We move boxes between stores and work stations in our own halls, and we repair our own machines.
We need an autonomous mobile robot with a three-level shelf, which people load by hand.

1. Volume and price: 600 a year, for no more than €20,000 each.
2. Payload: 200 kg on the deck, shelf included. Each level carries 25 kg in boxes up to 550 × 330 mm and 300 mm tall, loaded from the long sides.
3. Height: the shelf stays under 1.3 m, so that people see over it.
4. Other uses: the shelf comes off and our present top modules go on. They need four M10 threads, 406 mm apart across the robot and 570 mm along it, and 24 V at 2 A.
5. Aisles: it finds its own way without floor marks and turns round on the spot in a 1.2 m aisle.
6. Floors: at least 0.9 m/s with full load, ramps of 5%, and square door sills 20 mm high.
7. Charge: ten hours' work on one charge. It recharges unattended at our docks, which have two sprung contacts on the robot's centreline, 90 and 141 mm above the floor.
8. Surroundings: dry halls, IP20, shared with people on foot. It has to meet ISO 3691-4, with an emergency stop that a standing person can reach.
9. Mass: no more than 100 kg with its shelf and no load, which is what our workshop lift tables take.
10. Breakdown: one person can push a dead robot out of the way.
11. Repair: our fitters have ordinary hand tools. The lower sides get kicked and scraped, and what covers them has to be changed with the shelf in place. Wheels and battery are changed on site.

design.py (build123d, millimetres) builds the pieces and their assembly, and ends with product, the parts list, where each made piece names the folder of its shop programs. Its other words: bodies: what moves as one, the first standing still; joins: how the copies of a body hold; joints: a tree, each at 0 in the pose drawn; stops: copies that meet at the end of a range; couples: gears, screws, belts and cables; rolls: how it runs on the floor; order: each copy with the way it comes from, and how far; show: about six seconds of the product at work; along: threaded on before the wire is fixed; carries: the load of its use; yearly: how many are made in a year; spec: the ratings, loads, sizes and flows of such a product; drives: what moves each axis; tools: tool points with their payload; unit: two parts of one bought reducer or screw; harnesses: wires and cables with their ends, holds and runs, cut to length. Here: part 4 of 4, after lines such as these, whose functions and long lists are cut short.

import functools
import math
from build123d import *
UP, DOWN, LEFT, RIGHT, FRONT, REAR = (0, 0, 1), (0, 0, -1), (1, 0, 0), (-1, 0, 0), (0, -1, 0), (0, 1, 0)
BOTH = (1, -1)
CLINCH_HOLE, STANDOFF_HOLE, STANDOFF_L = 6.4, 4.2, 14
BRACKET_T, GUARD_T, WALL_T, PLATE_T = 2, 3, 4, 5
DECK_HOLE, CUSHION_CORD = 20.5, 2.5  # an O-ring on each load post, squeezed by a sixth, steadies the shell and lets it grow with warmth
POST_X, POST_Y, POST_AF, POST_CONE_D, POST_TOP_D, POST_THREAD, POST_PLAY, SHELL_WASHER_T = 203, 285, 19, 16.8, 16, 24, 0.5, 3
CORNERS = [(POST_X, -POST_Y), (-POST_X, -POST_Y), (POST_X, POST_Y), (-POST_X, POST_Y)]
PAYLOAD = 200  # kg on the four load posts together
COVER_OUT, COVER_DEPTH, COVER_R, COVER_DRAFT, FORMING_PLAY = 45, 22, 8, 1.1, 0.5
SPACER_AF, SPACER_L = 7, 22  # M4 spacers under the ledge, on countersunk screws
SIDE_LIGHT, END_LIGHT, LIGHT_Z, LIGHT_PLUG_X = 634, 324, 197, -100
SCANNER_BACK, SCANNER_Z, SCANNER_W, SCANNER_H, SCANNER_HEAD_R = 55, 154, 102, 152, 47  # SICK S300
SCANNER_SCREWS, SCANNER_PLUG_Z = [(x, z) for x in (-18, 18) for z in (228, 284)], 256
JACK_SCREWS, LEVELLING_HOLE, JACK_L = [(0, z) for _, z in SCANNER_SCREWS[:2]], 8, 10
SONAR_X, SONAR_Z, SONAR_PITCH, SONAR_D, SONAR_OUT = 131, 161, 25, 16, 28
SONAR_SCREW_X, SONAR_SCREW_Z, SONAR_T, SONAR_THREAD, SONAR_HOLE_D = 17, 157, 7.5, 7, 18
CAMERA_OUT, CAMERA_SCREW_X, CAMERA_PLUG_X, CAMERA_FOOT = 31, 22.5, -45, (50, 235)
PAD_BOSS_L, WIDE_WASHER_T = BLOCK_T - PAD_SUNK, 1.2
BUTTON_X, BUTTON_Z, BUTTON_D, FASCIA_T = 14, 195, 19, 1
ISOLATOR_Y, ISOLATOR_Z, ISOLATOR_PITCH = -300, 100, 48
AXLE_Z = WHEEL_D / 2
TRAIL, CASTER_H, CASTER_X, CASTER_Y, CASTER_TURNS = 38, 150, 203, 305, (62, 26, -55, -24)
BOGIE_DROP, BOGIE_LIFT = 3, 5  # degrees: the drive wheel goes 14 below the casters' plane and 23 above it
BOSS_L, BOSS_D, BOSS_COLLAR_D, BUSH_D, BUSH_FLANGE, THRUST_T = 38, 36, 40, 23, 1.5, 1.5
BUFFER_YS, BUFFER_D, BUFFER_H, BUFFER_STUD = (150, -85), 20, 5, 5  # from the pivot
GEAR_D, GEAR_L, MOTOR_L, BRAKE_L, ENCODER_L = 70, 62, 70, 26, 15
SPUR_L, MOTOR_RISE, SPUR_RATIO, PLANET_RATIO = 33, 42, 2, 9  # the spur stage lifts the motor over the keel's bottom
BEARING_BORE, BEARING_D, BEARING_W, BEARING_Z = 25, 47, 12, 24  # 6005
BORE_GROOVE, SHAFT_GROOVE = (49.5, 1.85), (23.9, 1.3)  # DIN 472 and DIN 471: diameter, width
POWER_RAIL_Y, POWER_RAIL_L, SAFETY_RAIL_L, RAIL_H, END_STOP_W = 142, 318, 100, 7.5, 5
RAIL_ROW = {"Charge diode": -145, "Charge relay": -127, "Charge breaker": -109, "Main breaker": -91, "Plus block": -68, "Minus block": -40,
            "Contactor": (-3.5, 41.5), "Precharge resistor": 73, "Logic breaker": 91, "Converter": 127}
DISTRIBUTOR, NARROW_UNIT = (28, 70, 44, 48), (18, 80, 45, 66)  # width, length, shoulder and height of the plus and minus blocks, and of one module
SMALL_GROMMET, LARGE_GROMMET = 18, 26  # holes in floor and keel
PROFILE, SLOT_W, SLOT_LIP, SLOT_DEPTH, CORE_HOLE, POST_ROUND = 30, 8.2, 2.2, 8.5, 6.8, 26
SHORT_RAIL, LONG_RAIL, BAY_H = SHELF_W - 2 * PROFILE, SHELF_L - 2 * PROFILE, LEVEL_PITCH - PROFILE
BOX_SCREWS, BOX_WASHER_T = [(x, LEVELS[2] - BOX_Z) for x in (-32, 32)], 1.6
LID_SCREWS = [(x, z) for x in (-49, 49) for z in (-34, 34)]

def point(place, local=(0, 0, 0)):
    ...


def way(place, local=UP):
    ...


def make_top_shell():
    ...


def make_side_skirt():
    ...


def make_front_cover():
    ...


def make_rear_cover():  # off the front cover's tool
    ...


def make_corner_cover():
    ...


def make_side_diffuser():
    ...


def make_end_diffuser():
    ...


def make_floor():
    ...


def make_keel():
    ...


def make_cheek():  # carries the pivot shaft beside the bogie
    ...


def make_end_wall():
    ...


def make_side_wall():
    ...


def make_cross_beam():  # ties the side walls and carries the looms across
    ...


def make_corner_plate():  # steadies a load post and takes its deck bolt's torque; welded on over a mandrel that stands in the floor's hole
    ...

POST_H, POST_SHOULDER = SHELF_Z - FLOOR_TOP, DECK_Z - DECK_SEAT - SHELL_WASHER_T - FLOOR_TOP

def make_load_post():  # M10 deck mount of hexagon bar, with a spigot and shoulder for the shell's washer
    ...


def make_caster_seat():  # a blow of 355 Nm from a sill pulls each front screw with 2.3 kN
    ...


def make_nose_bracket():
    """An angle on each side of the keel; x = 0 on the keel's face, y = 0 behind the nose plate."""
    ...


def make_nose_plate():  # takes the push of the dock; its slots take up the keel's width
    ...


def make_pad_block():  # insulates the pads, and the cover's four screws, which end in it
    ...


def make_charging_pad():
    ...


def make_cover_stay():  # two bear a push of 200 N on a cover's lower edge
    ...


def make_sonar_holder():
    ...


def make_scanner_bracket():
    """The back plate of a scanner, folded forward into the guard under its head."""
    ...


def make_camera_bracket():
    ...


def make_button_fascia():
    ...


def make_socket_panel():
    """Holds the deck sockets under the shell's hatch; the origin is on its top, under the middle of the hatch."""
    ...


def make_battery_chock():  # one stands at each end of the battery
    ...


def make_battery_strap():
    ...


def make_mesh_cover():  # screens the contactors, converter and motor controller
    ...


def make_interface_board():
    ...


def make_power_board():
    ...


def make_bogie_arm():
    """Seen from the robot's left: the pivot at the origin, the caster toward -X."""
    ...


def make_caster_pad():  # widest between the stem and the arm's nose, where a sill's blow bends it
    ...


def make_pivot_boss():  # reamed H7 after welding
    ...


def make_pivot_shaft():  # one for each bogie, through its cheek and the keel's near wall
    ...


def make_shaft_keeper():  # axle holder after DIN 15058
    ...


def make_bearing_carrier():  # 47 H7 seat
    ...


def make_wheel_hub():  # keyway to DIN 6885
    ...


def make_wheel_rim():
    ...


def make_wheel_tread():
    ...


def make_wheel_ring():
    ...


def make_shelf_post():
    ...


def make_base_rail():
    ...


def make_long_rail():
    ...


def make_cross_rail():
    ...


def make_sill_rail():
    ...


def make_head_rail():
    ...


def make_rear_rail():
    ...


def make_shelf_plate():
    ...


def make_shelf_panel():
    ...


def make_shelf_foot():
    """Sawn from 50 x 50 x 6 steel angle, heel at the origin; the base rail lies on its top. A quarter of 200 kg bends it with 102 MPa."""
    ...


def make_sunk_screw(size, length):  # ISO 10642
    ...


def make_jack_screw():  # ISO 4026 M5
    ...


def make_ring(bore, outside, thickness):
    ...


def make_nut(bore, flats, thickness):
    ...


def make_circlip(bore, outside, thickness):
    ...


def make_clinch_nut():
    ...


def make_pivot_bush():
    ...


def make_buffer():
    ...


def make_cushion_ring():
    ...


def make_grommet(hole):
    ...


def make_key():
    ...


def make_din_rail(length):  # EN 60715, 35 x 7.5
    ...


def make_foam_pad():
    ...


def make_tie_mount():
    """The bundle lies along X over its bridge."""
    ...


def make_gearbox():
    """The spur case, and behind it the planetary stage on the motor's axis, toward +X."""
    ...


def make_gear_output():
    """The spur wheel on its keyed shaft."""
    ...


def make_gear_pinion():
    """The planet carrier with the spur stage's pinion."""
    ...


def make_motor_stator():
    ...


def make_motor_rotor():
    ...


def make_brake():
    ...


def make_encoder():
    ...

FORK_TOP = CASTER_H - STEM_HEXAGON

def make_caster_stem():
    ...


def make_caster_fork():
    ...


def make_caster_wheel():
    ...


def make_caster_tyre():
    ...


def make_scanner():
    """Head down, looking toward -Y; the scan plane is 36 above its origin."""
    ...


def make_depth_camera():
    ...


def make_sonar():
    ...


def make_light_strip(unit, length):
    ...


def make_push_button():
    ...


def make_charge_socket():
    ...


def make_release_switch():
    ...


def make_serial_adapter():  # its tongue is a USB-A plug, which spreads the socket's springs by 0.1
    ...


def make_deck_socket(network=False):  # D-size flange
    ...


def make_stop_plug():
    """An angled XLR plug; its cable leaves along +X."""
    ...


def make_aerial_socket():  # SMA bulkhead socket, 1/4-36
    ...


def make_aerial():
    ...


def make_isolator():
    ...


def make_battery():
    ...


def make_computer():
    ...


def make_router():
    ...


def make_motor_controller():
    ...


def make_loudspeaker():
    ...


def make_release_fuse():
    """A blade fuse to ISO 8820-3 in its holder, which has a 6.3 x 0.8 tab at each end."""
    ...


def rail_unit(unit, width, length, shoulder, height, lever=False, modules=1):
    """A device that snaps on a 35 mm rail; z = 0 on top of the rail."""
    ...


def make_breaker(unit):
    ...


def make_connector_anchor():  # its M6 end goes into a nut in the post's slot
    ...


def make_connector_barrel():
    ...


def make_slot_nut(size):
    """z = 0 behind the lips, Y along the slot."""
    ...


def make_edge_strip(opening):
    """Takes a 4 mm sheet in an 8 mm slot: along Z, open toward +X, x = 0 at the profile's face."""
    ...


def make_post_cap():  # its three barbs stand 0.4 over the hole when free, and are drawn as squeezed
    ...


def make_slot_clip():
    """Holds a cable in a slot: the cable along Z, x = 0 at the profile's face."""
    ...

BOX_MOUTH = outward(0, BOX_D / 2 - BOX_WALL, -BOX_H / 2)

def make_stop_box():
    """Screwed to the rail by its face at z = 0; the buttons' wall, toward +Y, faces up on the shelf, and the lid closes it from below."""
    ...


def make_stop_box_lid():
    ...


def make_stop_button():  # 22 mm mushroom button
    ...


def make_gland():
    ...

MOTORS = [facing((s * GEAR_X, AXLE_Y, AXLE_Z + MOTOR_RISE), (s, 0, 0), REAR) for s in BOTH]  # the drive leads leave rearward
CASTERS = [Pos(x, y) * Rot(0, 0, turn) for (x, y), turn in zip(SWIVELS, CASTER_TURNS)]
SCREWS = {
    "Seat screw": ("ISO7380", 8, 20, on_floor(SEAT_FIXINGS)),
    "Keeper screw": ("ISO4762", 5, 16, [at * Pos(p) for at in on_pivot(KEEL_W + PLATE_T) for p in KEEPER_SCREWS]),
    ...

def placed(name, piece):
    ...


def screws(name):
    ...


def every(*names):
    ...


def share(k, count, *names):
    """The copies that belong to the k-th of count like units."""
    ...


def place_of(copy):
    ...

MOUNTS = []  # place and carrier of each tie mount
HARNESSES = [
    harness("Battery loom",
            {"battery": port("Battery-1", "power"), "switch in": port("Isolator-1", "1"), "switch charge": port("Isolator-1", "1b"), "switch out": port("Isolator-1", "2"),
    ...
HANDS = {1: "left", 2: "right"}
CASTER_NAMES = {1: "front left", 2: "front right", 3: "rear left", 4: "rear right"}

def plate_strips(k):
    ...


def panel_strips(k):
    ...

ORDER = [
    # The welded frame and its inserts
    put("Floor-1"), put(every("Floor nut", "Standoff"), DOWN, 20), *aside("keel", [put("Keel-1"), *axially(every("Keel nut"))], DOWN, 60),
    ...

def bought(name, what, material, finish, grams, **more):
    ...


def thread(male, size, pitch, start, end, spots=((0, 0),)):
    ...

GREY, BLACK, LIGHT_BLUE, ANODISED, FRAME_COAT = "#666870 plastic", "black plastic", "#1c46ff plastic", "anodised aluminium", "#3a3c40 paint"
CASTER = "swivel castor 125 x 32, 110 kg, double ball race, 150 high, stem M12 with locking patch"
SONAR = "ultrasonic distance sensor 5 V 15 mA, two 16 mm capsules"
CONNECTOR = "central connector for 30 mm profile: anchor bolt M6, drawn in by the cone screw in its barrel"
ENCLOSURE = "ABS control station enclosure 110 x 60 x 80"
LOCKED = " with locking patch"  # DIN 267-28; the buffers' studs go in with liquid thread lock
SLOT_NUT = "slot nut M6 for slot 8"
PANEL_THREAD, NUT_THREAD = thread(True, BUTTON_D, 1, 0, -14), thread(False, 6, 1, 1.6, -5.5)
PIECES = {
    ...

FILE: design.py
    **bought("Caster fork", CASTER, "steel", "#202024 paint", 620), **bought("Caster wheel", CASTER, "PA6", BLACK, 270), **bought("Caster tyre", CASTER, "TPU", "#45464a rubber", 130),
    "Bearing inner ring": {"bought": "BEARING 6005"}, "Bearing outer ring": {"bought": "BEARING 6005"},
    **bought("Bore circlip", "circlip DIN 472 47 x 1.75", "spring steel", "blackened steel", 6, flexible=True),
    **bought("Hub circlip", "circlip DIN 471 25 x 1.2", "spring steel", "blackened steel", 2, flexible=True),
    **bought("Key", "parallel key DIN 6885 A 5 x 5 x 22", "steel", "steel", 4),
    **bought("Pivot bush", "flanged bush 20 x 23 x 16.5, PTFE-lined bronze", "phosphor bronze", "bronze", 18),
    **bought("Thrust washer", "thrust washer 20 x 36 x 1.5, hardened", "steel", "steel", 8), **bought("End washer", "washer DIN 440 9 x 28 x 3", "steel", "zinc steel", 13),
    **bought("Buffer", "polyurethane stop buffer 20 x 5, 90 Shore A, stud M5 x 5", "TPU", "black rubber", 4, threads=thread(True, BUFFER_STUD, 0.8, 0, PLATE_T)),
    "Floor nut": {"bought": "CLINCH M5"}, "Keel nut": {"bought": "CLINCH M5"}, "Socket panel nut": {"bought": "CLINCH M5"},
    "Standoff": {"bought": f"STANDOFF M3x{STANDOFF_L}"},
    "Cushion ring": {"bought": f"ORING {POST_TOP_D}x{CUSHION_CORD}"},
    "Spacer screw": {"bought": "ISO10642 M4x12" + LOCKED}, "Bond washer": {"bought": "ISO7089 M5"}, "Gland": {"bought": "GLAND M12", "finish": BLACK},
    "Post screw": {"bought": "ISO10642 M6x20" + LOCKED}, "Shell washer": {"bought": "ISO7089 M16"}, "Nose washer": {"bought": "ISO7089 M5"},
    "Jack screw": {"bought": f"ISO4026 M5x{JACK_L}"}, "Jack nut": {"bought": "ISO4035 M5"},
    **bought("Scanner washer", "washer DIN 9021 5.3 x 15 x 1.2", "steel", "zinc steel", 1.5),
    **bought("Spacer", f"hexagon spacer M4 x {SPACER_L}, tapped through", "steel", "zinc steel", 5, threads=thread(False, 4, 0.7, 0, SPACER_L)),
    **bought("Pad washer", "washer DIN 9021 5.3 x 15 x 1.2, nickel-plated brass", "brass", "nickel", 1.6),
    **bought("Box washer", "washer DIN 9021 6.4 x 18 x 1.6", "steel", "zinc steel", 2.8),
    **bought("Gland nut", "gland lock nut M12 x 1.5", "brass", "nickel", 2, threads=thread(False, 12, 1.5, 0, 3)),
    **bought("End stop", "snap-on end stop for 35 mm rail", "PA6", "grey plastic", 4),
    **bought("Small grommet", "grommet 14 x 18 x 5", "rubber", "black rubber", 2), **bought("Large grommet", "grommet 22 x 26 x 5", "rubber", "black rubber", 3),
    **bought("Tie mount", "self-adhesive cable tie mount 19 x 19", "PA6", "white plastic", 1), **bought("Foam pad", "self-adhesive EPDM foam tape 30 x 6", "foam", "black foam", 3),

    **bought("Battery", "lithium NMC battery pack 24 V 40 Ah with protection board, fuse 30 A, thermistor and CAN", "ABS", "#23405f plastic", 8000),
    **bought("Isolator", "rocker isolator switch 48 V 50 A", "PA6", BLACK, 110, threads=thread(False, 4, 0.7, 0, -8, [(0, s * ISOLATOR_PITCH / 2) for s in BOTH])),
    **bought("Power rail", f"DIN rail 35 x 7.5 x {POWER_RAIL_L}", "steel", "zinc steel", 110), **bought("Safety rail", f"DIN rail 35 x 7.5 x {SAFETY_RAIL_L}", "steel", "zinc steel", 35),
    **bought("Main breaker", "circuit breaker 60 V DC 25 A", "PA6", "white plastic", 120), **bought("Charge breaker", "circuit breaker 60 V DC 16 A", "PA6", "white plastic", 120),
    **bought("Logic breaker", "circuit breaker 60 V DC 10 A", "PA6", "white plastic", 120), **bought("Charge relay", "relay 25 A, coil 24 V 1 W", "PA6", "light grey plastic", 130),
    **bought("Plus block", "distribution block 80 A, 8 ways, red", "PA6", "red plastic", 110), **bought("Minus block", "distribution block 80 A, 8 ways, blue", "PA6", "blue plastic", 110),
    **bought("Contactor", "contactor 40 A with mirror contact and suppressor diode, coil 24 V 4 W", "PA6", "grey plastic", 480),
    **bought("Converter", "DC/DC converter 24 V 150 W, which runs while its remote input is pulled to minus", "aluminium", "aluminium", 520),
    **bought("Charge diode", "blocking diode module 60 V 20 A for 35 mm rail", "aluminium", "aluminium", 120),
    **bought("Precharge resistor", "wirewound resistor module 220 ohm 25 W for 35 mm rail", "aluminium", "aluminium", 110),
    **bought("Release fuse", "blade fuse 32 V 2 A in a screw-on holder with 6.3 mm tabs", "PA6", BLACK, 12),
    **bought("Serial adapter", "RS-422 to USB converter 5 V 500 kbaud in a USB-A plug", "ABS", BLACK, 10),
    **bought("Motor controller", "two-channel brushless motor controller 24 V 2 x 30 A with separate logic supply, quick stop, safe torque off, CAN, "
             "brake outputs and a release input that feeds them through diodes", "aluminium", "#8a1f1f paint", 450),
    **bought("Safety controller", "modular safety controller 24 V 8 W with two EFI links, two-axis motion monitor and Ethernet gateway", "PC", "yellow plastic", 650),
    **bought("Computer", "small PC 24 V 40 W on its mounting plate", "aluminium", "dark grey paint", 750),
    **bought("Router", "wireless router 24 V 7 W on its mounting plate", "ABS", "white plastic", 300), **bought("Loudspeaker", "loudspeaker 50 mm 8 ohm 2 W", "steel", BLACK, 70),
    **bought("Scanner", "safety laser scanner SICK S300, 270 degrees, 24 V 6 W", "aluminium", BLACK, 1200,
             threads=[{"male": False, "d": 5, "pitch": 0.8, "from": [x, SCANNER_BACK, z - SCANNER_Z], "to": [x, SCANNER_BACK - 12, z - SCANNER_Z]} for x, z in SCANNER_SCREWS]),
    **bought("Depth camera", "depth camera 130 x 20, USB 5 V 2 W", "aluminium", "#10181c plastic", 45, threads=thread(False, 3, 0.5, 0, 6, [(s * CAMERA_SCREW_X, 0) for s in BOTH])),
    **bought("Sonar", SONAR, "PA6", BLACK, 9, threads=thread(False, 3, 0.5, 0, SONAR_THREAD, [(s * SONAR_SCREW_X, SONAR_SCREW_Z - SONAR_Z) for s in BOTH])),
    **bought("Sonar can", SONAR, "aluminium", "aluminium", 1),
    **bought("Side light strip", "self-adhesive colour LED strip 5 V 3 W, 620 long", "PET", "white plastic", 16),
    **bought("End light strip", "self-adhesive colour LED strip 5 V 1.5 W, 310 long", "PET", "white plastic", 8),
    **bought("Reset button", "lit push button 19 mm 24 V, yellow", "PA6", "#b9a11c plastic", 16, threads=PANEL_THREAD),
    **bought("Push button", "lit push button 19 mm 5 to 24 V, blue", "PA6", "#1a2140 plastic", 16, threads=PANEL_THREAD),
    **bought("Charge socket", "round charging socket 19 mm, 2 pins, 20 A, with a sense contact that the plug opens", "zinc", "nickel", 22, threads=PANEL_THREAD),
    **bought("Release switch", "brake release selector switch 19 mm, two positions, one closing and one opening contact 30 V 16 A", "PA6", BLACK, 20, threads=PANEL_THREAD),
    **bought("Panel nut", "panel nut M19 x 1", "brass", "nickel", 3, threads=thread(False, BUTTON_D, 1, 0, 3)),
    **bought("Supply socket", "XLR panel socket, 4 pins, D size", "zinc", "black paint", 25), **bought("Stop socket", "XLR panel socket, 7 pins, D size", "zinc", "black paint", 25),
    **bought("Network socket", "RJ45 feed-through socket, angled, D size", "zinc", "black paint", 28), **bought("Stop plug", "angled XLR plug, 7 pins", "zinc", "black paint", 55),
    **bought("Aerial socket", "SMA bulkhead socket with coax tail", "brass", "brass", 5, threads=thread(True, 6.35, 0.706, 0, 10)),
    **bought("Aerial nut", "SMA nut 1/4-36", "brass", "brass", 0.4, threads=thread(False, 6.35, 0.706, 0, 2)),
    **bought("Aerial", "hinged WiFi aerial with SMA plug", "TPE", BLACK, 14, threads=thread(False, 6.35, 0.706, 4, 10)),

    **bought("Connector anchor", CONNECTOR, "steel", "zinc steel", 8, threads=thread(True, 6, 1, 2, 1 - SLOT_DEPTH)),
    **bought("Connector barrel", CONNECTOR, "steel", "zinc steel", 10),
    **bought("Slot nut", SLOT_NUT, "steel", "zinc steel", 10, threads=NUT_THREAD), **bought("Connector nut", SLOT_NUT, "steel", "zinc steel", 10, threads=NUT_THREAD),
    **bought("Foot nut", "slot nut M8 for slot 8", "steel", "zinc steel", 9, threads=thread(False, 8, 1.25, 1.6, -5.5)),  # at 20 Nm it slips at five times its load
    **bought("Long strip", "panel gasket for slot 8, 592 long", "TPE", "grey rubber", 25), **bought("Short strip", "panel gasket for slot 8, 328 long", "TPE", "grey rubber", 14),
    **bought("Upright strip", "panel gasket for slot 8, 282 long", "TPE", "grey rubber", 12),
    **bought("Post cap", "end cap for 30 mm radius profile", "PA6", BLACK, 3), **bought("Slot clip", "cable clip 5 mm for slot 8", "PA6", "grey plastic", 1),
    **bought("Stop box", ENCLOSURE, "ABS", BLACK, 100, threads=[{"male": False, "d": 3, "pitch": 0.5, "from": point(BOX_MOUTH, (x, y, 0)), "to": point(BOX_MOUTH, (x, y, -10))}
                                                                for x, y in LID_SCREWS]),
    **bought("Stop box lid", "lid of the " + ENCLOSURE, "ABS", BLACK, 20),
    **bought("Stop button", "emergency stop button 22 mm, two opening contacts 24 V 3 A", "PA6", "red plastic", 55, threads=thread(True, 22, 1, 0, -16)),
    **bought("Stop button nut", "panel nut M22 x 1", "PA6", BLACK, 2, threads=thread(False, 22, 1, 0, 5)),
    **{name: {"bought": f"{standard} M{size}x{length}" + LOCKED * (name not in ("Lid screw", "Sonar screw", "Front screw"))} for name, (standard, size, length, _) in SCREWS.items()},
}
for name in ("Front screw", "Nose screw", "Nose washer", "Wheel screw", "Deck bolt", "Foot screw"):
    PIECES[name]["finish"] = "zinc steel"

JOINS = [
    # TIG welds in the frame, along the whole foot of walls, keel and cheeks on their outer side, which carry the floor's bending; MAG welds in the bogies
    *[[copy, "Floor-1", "weld"] for copy in every("Keel", "Cheek", "End wall", "Side wall")],
    *[[copy, "Keel-1", "weld"] for copy in every("Cheek")],
    *[[side, end, "weld"] for side in every("Side wall") for end in every("End wall")],
    *[[copy, f"End wall-{k}", "weld"] for k in HANDS for copy in share(k, 2, "Corner plate")],
    *[[copy, f"Bogie arm-{k}", "weld"] for k in HANDS for copy in share(k, 2, "Pivot boss", "Caster pad")],
    *[[copy, "Floor-1", "press"] for copy in every("Floor nut", "Standoff")],  # self-clinching, as are the next
    *[[copy, f"{sheet}-1", "press"] for sheet in ("Keel", "Socket panel") for copy in every(f"{sheet} nut")],
    *[[copy, f"Pivot boss-{k}", "press"] for k in HANDS for copy in share(k, 2, "Pivot bush")],
    *[[f"Bearing inner ring-{k}", f"Wheel hub-{k}", "press"] for k in HANDS],
    *[[f"Wheel tread-{k}", f"Wheel rim-{k}", "overmould"] for k in HANDS],
    *[[copy, "Power rail-1", "snap"] for copy in every(*RAIL_ROW)], ["Safety controller-1", "Safety rail-1", "snap"],
    *[[copy, bar, "snap"] for k, bar in enumerate(every("Power rail", "Safety rail"), 1) for copy in share(k, 2, "End stop")],
    ["Foam pad-1", "Battery strap-1", "glue"],
    *[[f"{kind} light strip-{k}", f"{kind} wall-{k}", "glue"] for kind in ("Side", "End") for k in HANDS],
    *[[mount, carrier, "glue"] for mount, (_, carrier) in zip(every("Tie mount"), MOUNTS)],
    *[[cap, post, "press"] for cap, post in zip(every("Post cap"), every("Shelf post"))],
    *[[copy, "Shelf post-4", "snap"] for copy in every("Slot clip")],
    *[[copy, f"Shelf plate-{k}", "clamp"] for k in (1, 2, 3) for copy in plate_strips(k)],
    *[[copy, f"Shelf panel-{k}", "clamp"] for k in (1, 2) for copy in panel_strips(k)],
    ["Stop plug-1", "Stop socket-1", "press"],  # held by the XLR latch
    *[[copy, "Computer-1", "press"] for copy in every("Serial adapter")],  # held by the USB socket's springs
]

BODIES, JOINTS = {"chassis": ["Floor-1"]}, []
for k, hand in HANDS.items():
    BODIES[f"{hand} bogie"] = share(k, 2, "Bogie arm", "Pivot boss", "Caster pad", "Pivot bush", "Gearbox", "Motor stator", "Brake", "Encoder", "Bearing carrier",
                                    "Bearing outer ring", "Bore circlip", "Gearbox screw") + [f"Caster stem-{k}"]
    BODIES[f"{hand} wheel"] = share(k, 2, "Wheel hub", "Gear output", "Key", "Bearing inner ring", "Hub circlip", "Wheel rim", "Wheel tread", "Wheel ring", "Wheel screw")
    BODIES[f"{hand} rotor"] = share(k, 2, "Motor rotor", "Brake disc", "Encoder disc")
    BODIES[f"{hand} pinion"] = [f"Gear pinion-{k}"]
    JOINTS += [
        {"name": f"{hand} bogie", "type": "hinge", "on": "chassis", "moves": f"{hand} bogie", "at": point(place_of(f"Pivot boss-{k}")), "axis": LEFT,
         "range": [-BOGIE_DROP, BOGIE_LIFT], "holds_by": "load"},  # the floor sets it
        {"name": f"{hand} wheel", "type": "hinge", "on": f"{hand} bogie", "moves": f"{hand} wheel", "at": point(place_of(f"Wheel rim-{k}")), "axis": LEFT},
        {"name": f"{hand} pinion", "type": "hinge", "on": f"{hand} bogie", "moves": f"{hand} pinion", "at": point(MOTORS[k - 1], (0, 0, -SPUR_L)), "axis": LEFT},
        {"name": f"{hand} rotor", "type": "hinge", "on": f"{hand} bogie", "moves": f"{hand} rotor", "at": point(MOTORS[k - 1], (0, 0, -GEAR_L - MOTOR_L / 2)), "axis": LEFT}]
for k, corner in CASTER_NAMES.items():
    BODIES[f"{corner} fork"] = [f"Caster fork-{k}"]
    BODIES[f"{corner} caster"] = [f"Caster wheel-{k}", f"Caster tyre-{k}"]
    JOINTS += [
        {"name": f"{corner} swivel", "type": "hinge", "on": f"{HANDS[k]} bogie" if k in HANDS else "chassis", "moves": f"{corner} fork",
         "at": point(CASTERS[k - 1], (0, 0, FORK_TOP)), "axis": UP},
        {"name": f"{corner} caster", "type": "hinge", "on": f"{corner} fork", "moves": f"{corner} caster",
         "at": point(place_of(f"Caster wheel-{k}")), "axis": way(place_of(f"Caster wheel-{k}"))}]


def swivels(heading):
    """Turns all casters to trail: heading 180 for driving forward, 0 for reversing."""
    return {f"{corner} swivel": math.copysign(heading, turn) - turn for corner, turn in zip(CASTER_NAMES.values(), CASTER_TURNS)}


def driven(distance, **more):
    return {"roll": distance, **{f"{corner} caster": round(math.degrees(-distance / AXLE_Z)) for corner in CASTER_NAMES.values()}, **more}


SHOW = [{"light": True, "seconds": 0.5}, {"move": driven(150, **swivels(180)), "seconds": 1}, {"move": driven(900), "seconds": 1.8, "steady": True},
        {"light": True, "seconds": 0.6}, {"move": driven(750, **swivels(0)), "seconds": 1}, {"move": driven(300), "seconds": 1.5}]

if __name__ == "__main__":
    assembly = Compound(children=[
        *placed("Floor", make_floor()),  # Floor
        *placed("Keel", make_keel()),  # Keel
        *placed("Cheek", make_cheek()),  # Cheek
        *placed("End wall", make_end_wall()),  # End wall
        *placed("Side wall", make_side_wall()),  # Side wall
        *placed("Corner plate", make_corner_plate()),  # Corner plate
        *placed("Cross beam", make_cross_beam()),  # Cross beam
        *placed("Floor nut", make_clinch_nut()),  # Floor nut
        *placed("Bond washer", make_ring(5.3, 10, 1)),  # Bond washer
        *placed("Keel nut", make_clinch_nut()),  # Keel nut
        *placed("Standoff", make_ring(3, STANDOFF_HOLE, STANDOFF_L)),  # Standoff
        *placed("Small grommet", make_grommet(SMALL_GROMMET)),  # Small grommet
        *placed("Large grommet", make_grommet(LARGE_GROMMET)),  # Large grommet
        *placed("Load post", make_load_post()),  # Load post
        *placed("Shell washer", make_ring(17, 30, SHELL_WASHER_T)),  # Shell washer
        *placed("Post screw", make_sunk_screw(6, 20)),  # Post screw
        *placed("Caster seat", make_caster_seat()),  # Caster seat
        *placed("Buffer", make_buffer()),  # Buffer
        *placed("Pivot shaft", make_pivot_shaft()),  # Pivot shaft
        *placed("Shaft keeper", make_shaft_keeper()),  # Shaft keeper
        *placed("Thrust washer", make_ring(20.2, 36, THRUST_T)),  # Thrust washer
        *placed("End washer", make_ring(9, 28, 3)),  # End washer
        *placed("Bogie arm", make_bogie_arm()),  # Bogie arm
        *placed("Pivot boss", make_pivot_boss()),  # Pivot boss
        *placed("Caster pad", make_caster_pad()),  # Caster pad
        *placed("Pivot bush", make_pivot_bush()),  # Pivot bush
        *placed("Gearbox", make_gearbox()),  # Gearbox
        *placed("Gear output", make_gear_output()),  # Gear output
        *placed("Gear pinion", make_gear_pinion()),  # Gear pinion
        *placed("Motor stator", make_motor_stator()),  # Motor stator
        *placed("Motor rotor", make_motor_rotor()),  # Motor rotor
        *placed("Brake", make_brake()),  # Brake
        *placed("Encoder", make_encoder()),  # Encoder
        *placed("Key", make_key()),  # Key
        *placed("Bearing carrier", make_bearing_carrier()),  # Bearing carrier
        *placed("Wheel hub", make_wheel_hub()),  # Wheel hub
        *placed("Brake disc", make_ring(10, 46, 4.4)),  # Brake disc
        *placed("Encoder disc", make_ring(10, 30, 2)),  # Encoder disc
        *placed("Bearing inner ring", make_ring(BEARING_BORE, 32, BEARING_W)),  # Bearing inner ring
        *placed("Bearing outer ring", make_ring(32.1, BEARING_D, BEARING_W)),  # Bearing outer ring
        *placed("Bore circlip", make_circlip(42, BORE_GROOVE[0], 1.75)),  # Bore circlip
        *placed("Hub circlip", make_circlip(SHAFT_GROOVE[0], 30, 1.2)),  # Hub circlip
        *placed("Wheel rim", make_wheel_rim()),  # Wheel rim
        *placed("Wheel tread", make_wheel_tread()),  # Wheel tread
        *placed("Wheel ring", make_wheel_ring()),  # Wheel ring
        *placed("Caster stem", make_caster_stem()),  # Caster stem
        *placed("Caster fork", make_caster_fork()),  # Caster fork
        *placed("Caster wheel", make_caster_wheel()),  # Caster wheel
        *placed("Caster tyre", make_caster_tyre()),  # Caster tyre
        *placed("Battery chock", make_battery_chock()),  # Battery chock
        *placed("Battery strap", make_battery_strap()),  # Battery strap
        *placed("Battery", make_battery()),  # Battery
        *placed("Foam pad", make_foam_pad()),  # Foam pad
        *placed("Isolator", make_isolator()),  # Isolator
        *placed("Power rail", make_din_rail(POWER_RAIL_L)),  # Power rail
        *placed("Charge diode", rail_unit("Charge diode", *NARROW_UNIT)),  # Charge diode
        *placed("Charge relay", rail_unit("Charge relay", *NARROW_UNIT)),  # Charge relay
        *placed("Charge breaker", make_breaker("Charge breaker")),  # Charge breaker
        *placed("Main breaker", make_breaker("Main breaker")),  # Main breaker
        *placed("Plus block", rail_unit("Plus block", *DISTRIBUTOR)),  # Plus block
        *placed("Minus block", rail_unit("Minus block", *DISTRIBUTOR)),  # Minus block
        *placed("Contactor", rail_unit("Contactor", 45, 76, 50, 80)),  # Contactor
        *placed("Precharge resistor", rail_unit("Precharge resistor", *NARROW_UNIT)),  # Precharge resistor
        *placed("Logic breaker", make_breaker("Logic breaker")),  # Logic breaker
        *placed("Converter", rail_unit("Converter", 54, 84, 36, 60, modules=6)),  # Converter
        *placed("Motor controller", make_motor_controller()),  # Motor controller
        *placed("Release fuse", make_release_fuse()),  # Release fuse
        *placed("Mesh cover", make_mesh_cover()),  # Mesh cover
        *placed("Safety rail", make_din_rail(SAFETY_RAIL_L)),  # Safety rail
        *placed("Safety controller", rail_unit("Safety controller", 90, 96, 112, 120, modules=4)),  # Safety controller
        *placed("End stop", rail_unit("End stop", END_STOP_W, 48, 12, 20)),  # End stop
        *placed("Computer", make_computer()),  # Computer
        *placed("Serial adapter", make_serial_adapter()),  # Serial adapter
        *placed("Router", make_router()),  # Router
        *placed("Loudspeaker", make_loudspeaker()),  # Loudspeaker
        *placed("Interface board", make_interface_board()),  # Interface board
        *placed("Power board", make_power_board()),  # Power board
        *placed("Scanner bracket", make_scanner_bracket()),  # Scanner bracket
        *placed("Scanner", make_scanner()),  # Scanner
        *placed("Scanner washer", make_ring(5.3, 15, WIDE_WASHER_T)),  # Scanner washer
        *placed("Jack screw", make_jack_screw()),  # Jack screw
        *placed("Jack nut", make_nut(5, 8, 2.5)),  # Jack nut
        *placed("Camera bracket", make_camera_bracket()),  # Camera bracket
        *placed("Depth camera", make_depth_camera()),  # Depth camera
        *placed("Sonar holder", make_sonar_holder()),  # Sonar holder
        *placed("Sonar", make_sonar()),  # Sonar
        *placed("Sonar can", make_ring(SONAR_D - 3, SONAR_D, COVER_OUT - SONAR_OUT - SONAR_T + 0.5)),  # Sonar can
        *placed("Button fascia", make_button_fascia()),  # Button fascia
        *placed("Reset button", make_push_button()),  # Reset button
        *placed("Push button", make_push_button()),  # Push button
        *placed("Release switch", make_release_switch()),  # Release switch
        *placed("Charge socket", make_charge_socket()),  # Charge socket
        *placed("Panel nut", make_nut(BUTTON_D, 22, 3)),  # Panel nut
        *placed("Socket panel", make_socket_panel()),  # Socket panel
        *placed("Socket panel nut", make_clinch_nut()),  # Socket panel nut
        *placed("Supply socket", make_deck_socket()),  # Supply socket
        *placed("Network socket", make_deck_socket(network=True)),  # Network socket
        *placed("Stop socket", make_deck_socket()),  # Stop socket
        *placed("Stop plug", make_stop_plug()),  # Stop plug
        *placed("Aerial socket", make_aerial_socket()),  # Aerial socket
        *placed("Aerial nut", make_nut(6.35, 8, 2)),  # Aerial nut
        *placed("Aerial", make_aerial()),  # Aerial
        *placed("Nose bracket", make_nose_bracket()),  # Nose bracket
        *placed("Nose plate", make_nose_plate()),  # Nose plate
        *placed("Nose washer", make_ring(5.3, 10, 1)),  # Nose washer
        *placed("Pad block", make_pad_block()),  # Pad block
        *placed("Charging pad", make_charging_pad()),  # Charging pad
        *placed("Pad washer", make_ring(5.3, 15, WIDE_WASHER_T)),  # Pad washer
        *placed("Cover stay", make_cover_stay()),  # Cover stay
        *placed("Spacer", make_nut(4, SPACER_AF, SPACER_L)),  # Spacer
        *placed("Spacer screw", make_sunk_screw(4, 12)),  # Spacer screw
        *placed("Side skirt", make_side_skirt()),  # Side skirt
        *placed("Front cover", make_front_cover()),  # Front cover
        *placed("Rear cover", make_rear_cover()),  # Rear cover
        *placed("Corner cover", make_corner_cover()),  # Corner cover
        *placed("Side light strip", make_light_strip("Side light strip", SIDE_LIGHT)),  # Side light strip
        *placed("End light strip", make_light_strip("End light strip", END_LIGHT)),  # End light strip
        *placed("Side diffuser", make_side_diffuser()),  # Side diffuser
        *placed("End diffuser", make_end_diffuser()),  # End diffuser
        *placed("Top shell", make_top_shell()),  # Top shell
        *placed("Cushion ring", make_cushion_ring()),  # Cushion ring
        *placed("Shelf foot", make_shelf_foot()),  # Shelf foot
        *placed("Foot nut", make_slot_nut(8)),  # Foot nut
        *placed("Shelf post", make_shelf_post()),  # Shelf post
        *placed("Base rail", make_base_rail()),  # Base rail
        *placed("Long rail", make_long_rail()),  # Long rail
        *placed("Cross rail", make_cross_rail()),  # Cross rail
        *placed("Sill rail", make_sill_rail()),  # Sill rail
        *placed("Head rail", make_head_rail()),  # Head rail
        *placed("Rear rail", make_rear_rail()),  # Rear rail
        *placed("Connector anchor", make_connector_anchor()),  # Connector anchor
        *placed("Connector barrel", make_connector_barrel()),  # Connector barrel
        *placed("Connector nut", make_slot_nut(6)),  # Connector nut
        *placed("Shelf plate", make_shelf_plate()),  # Shelf plate
        *placed("Shelf panel", make_shelf_panel()),  # Shelf panel
        *placed("Long strip", make_edge_strip(LONG_RAIL)),  # Long strip
        *placed("Short strip", make_edge_strip(SHORT_RAIL)),  # Short strip
        *placed("Upright strip", make_edge_strip(BAY_H)),  # Upright strip
        *placed("Slot nut", make_slot_nut(6)),  # Slot nut
        *placed("Slot clip", make_slot_clip()),  # Slot clip
        *placed("Stop box", make_stop_box()),  # Stop box
        *placed("Stop box lid", make_stop_box_lid()),  # Stop box lid
        *placed("Stop button", make_stop_button()),  # Stop button
        *placed("Stop button nut", make_nut(22, 26, 5)),  # Stop button nut
        *placed("Gland", make_gland()),  # Gland
        *placed("Gland nut", make_nut(12, 15, 3)),  # Gland nut
        *placed("Box washer", make_ring(6.4, 18, BOX_WASHER_T)),  # Box washer
        *placed("Post cap", make_post_cap()),  # Post cap
        *screws("Seat screw"),  # Seat screw
        *screws("Keeper screw"),  # Keeper screw
        *screws("Shaft screw"),  # Shaft screw
        *screws("Gearbox screw"),  # Gearbox screw
        *screws("Wheel screw"),  # Wheel screw
        *screws("Battery screw"),  # Battery screw
        *screws("Bond screw"),  # Bond screw
        *screws("Isolator screw"),  # Isolator screw
        *screws("Rail screw"),  # Rail screw
        *screws("Unit screw"),  # Unit screw
        *screws("Beam screw"),  # Beam screw
        *screws("Mesh screw"),  # Mesh screw
        *screws("Board screw"),  # Board screw
        *screws("Scanner screw"),  # Scanner screw
        *screws("Camera screw"),  # Camera screw
        *screws("Camera bracket screw"),  # Camera bracket screw
        *screws("Sonar screw"),  # Sonar screw
        *screws("Panel screw"),  # Panel screw
        *screws("Socket screw"),  # Socket screw
        *screws("Nose screw"),  # Nose screw
        *screws("Terminal screw"),  # Terminal screw
        *screws("Pad block screw"),  # Pad block screw
        *screws("Stay screw"),  # Stay screw
        *screws("Holder screw"),  # Holder screw
        *screws("Cover screw"),  # Cover screw
        *screws("Front screw"),  # Front screw
        *screws("Corner screw"),  # Corner screw
        *screws("Diffuser screw"),  # Diffuser screw
        *screws("Deck bolt"),  # Deck bolt
        *screws("Foot screw"),  # Foot screw
        *screws("Box screw"),  # Box screw
        *screws("Lid screw"),  # Lid screw
        *placed("Tie mount", make_tie_mount()),  # Tie mount
    ])

product = {
    "name": "MiR200 autonomous mobile robot with shelf",
    "yearly": 600,
    "pieces": PIECES,
    "bodies": BODIES,
    "joins": JOINS,
    "joints": JOINTS,
    "stops": [{"joint": f"{hand} bogie", "at": angle, "between": [f"Bogie arm-{k}", buffer]}
              for k, hand in HANDS.items() for angle, buffer in zip((BOGIE_LIFT, -BOGIE_DROP), share(k, 2, "Buffer"))],
    "couples": [couple for k, hand in HANDS.items() for couple in (
        {"follows": f"{hand} pinion", "drive": f"{hand} wheel", "ratio": -SPUR_RATIO, "between": [f"Gear pinion-{k}", f"Gear output-{k}"], "unit": True},
        {"follows": f"{hand} rotor", "drive": f"{hand} pinion", "ratio": PLANET_RATIO, "between": [f"Motor rotor-{k}", f"Gear pinion-{k}"], "unit": True})],
    # 0.64 Nm x 18 x 0.9 at each wheel, and 3000 rpm gives 1.09 m/s. 265 kg speeding up at 0.4 m/s2 on a 5% slope asks for 8.7 Nm and a grip of 0.4;
    # each brake gives 18 Nm, where stopping down that slope asks for 13. Fully laden, a square 20 mm sill asks for 380 N x 46 mm = 17.5 Nm.
    # On a grip of 1 it is taken from 0.3 m/s; the least speed that is set for it is 0.8 m/s, which carries the front casters up on a grip of 0.6.
    "drives": [{"joint": f"{hand} wheel", "by": [f"Motor stator-{k}", f"Motor rotor-{k}"], "rated": 10.3, "peak": 25, "speed": 1000, "brake": True} for k, hand in HANDS.items()],
    "rolls": {"along": FRONT, "wheels": [[f"{hand} wheel", f"Wheel tread-{k}"] for k, hand in HANDS.items()]},
    # The rated payload stands on the heads of the four load posts, a quarter on each; it includes the shelf
    "tools": [{"on": post, "at": point(place_of(post), (0, 0, POST_H)), "payload_kg": PAYLOAD / len(CORNERS)} for post in every("Load post")],
    "carries": [{"on": every("Load post"), "newtons": 1962}, *[{"on": [plate], "newtons": 250} for plate in every("Shelf plate")]],
    "harnesses": HARNESSES,
    "order": ORDER,
    "show": SHOW,
    "spec": {"size": [580, 890, 1184], "grams": 80000, "mates": [[post, "M10"] for post in every("Load post")],
             "volts": 24, "watts": 550, "ip": 20, "run_hours": 10},
}
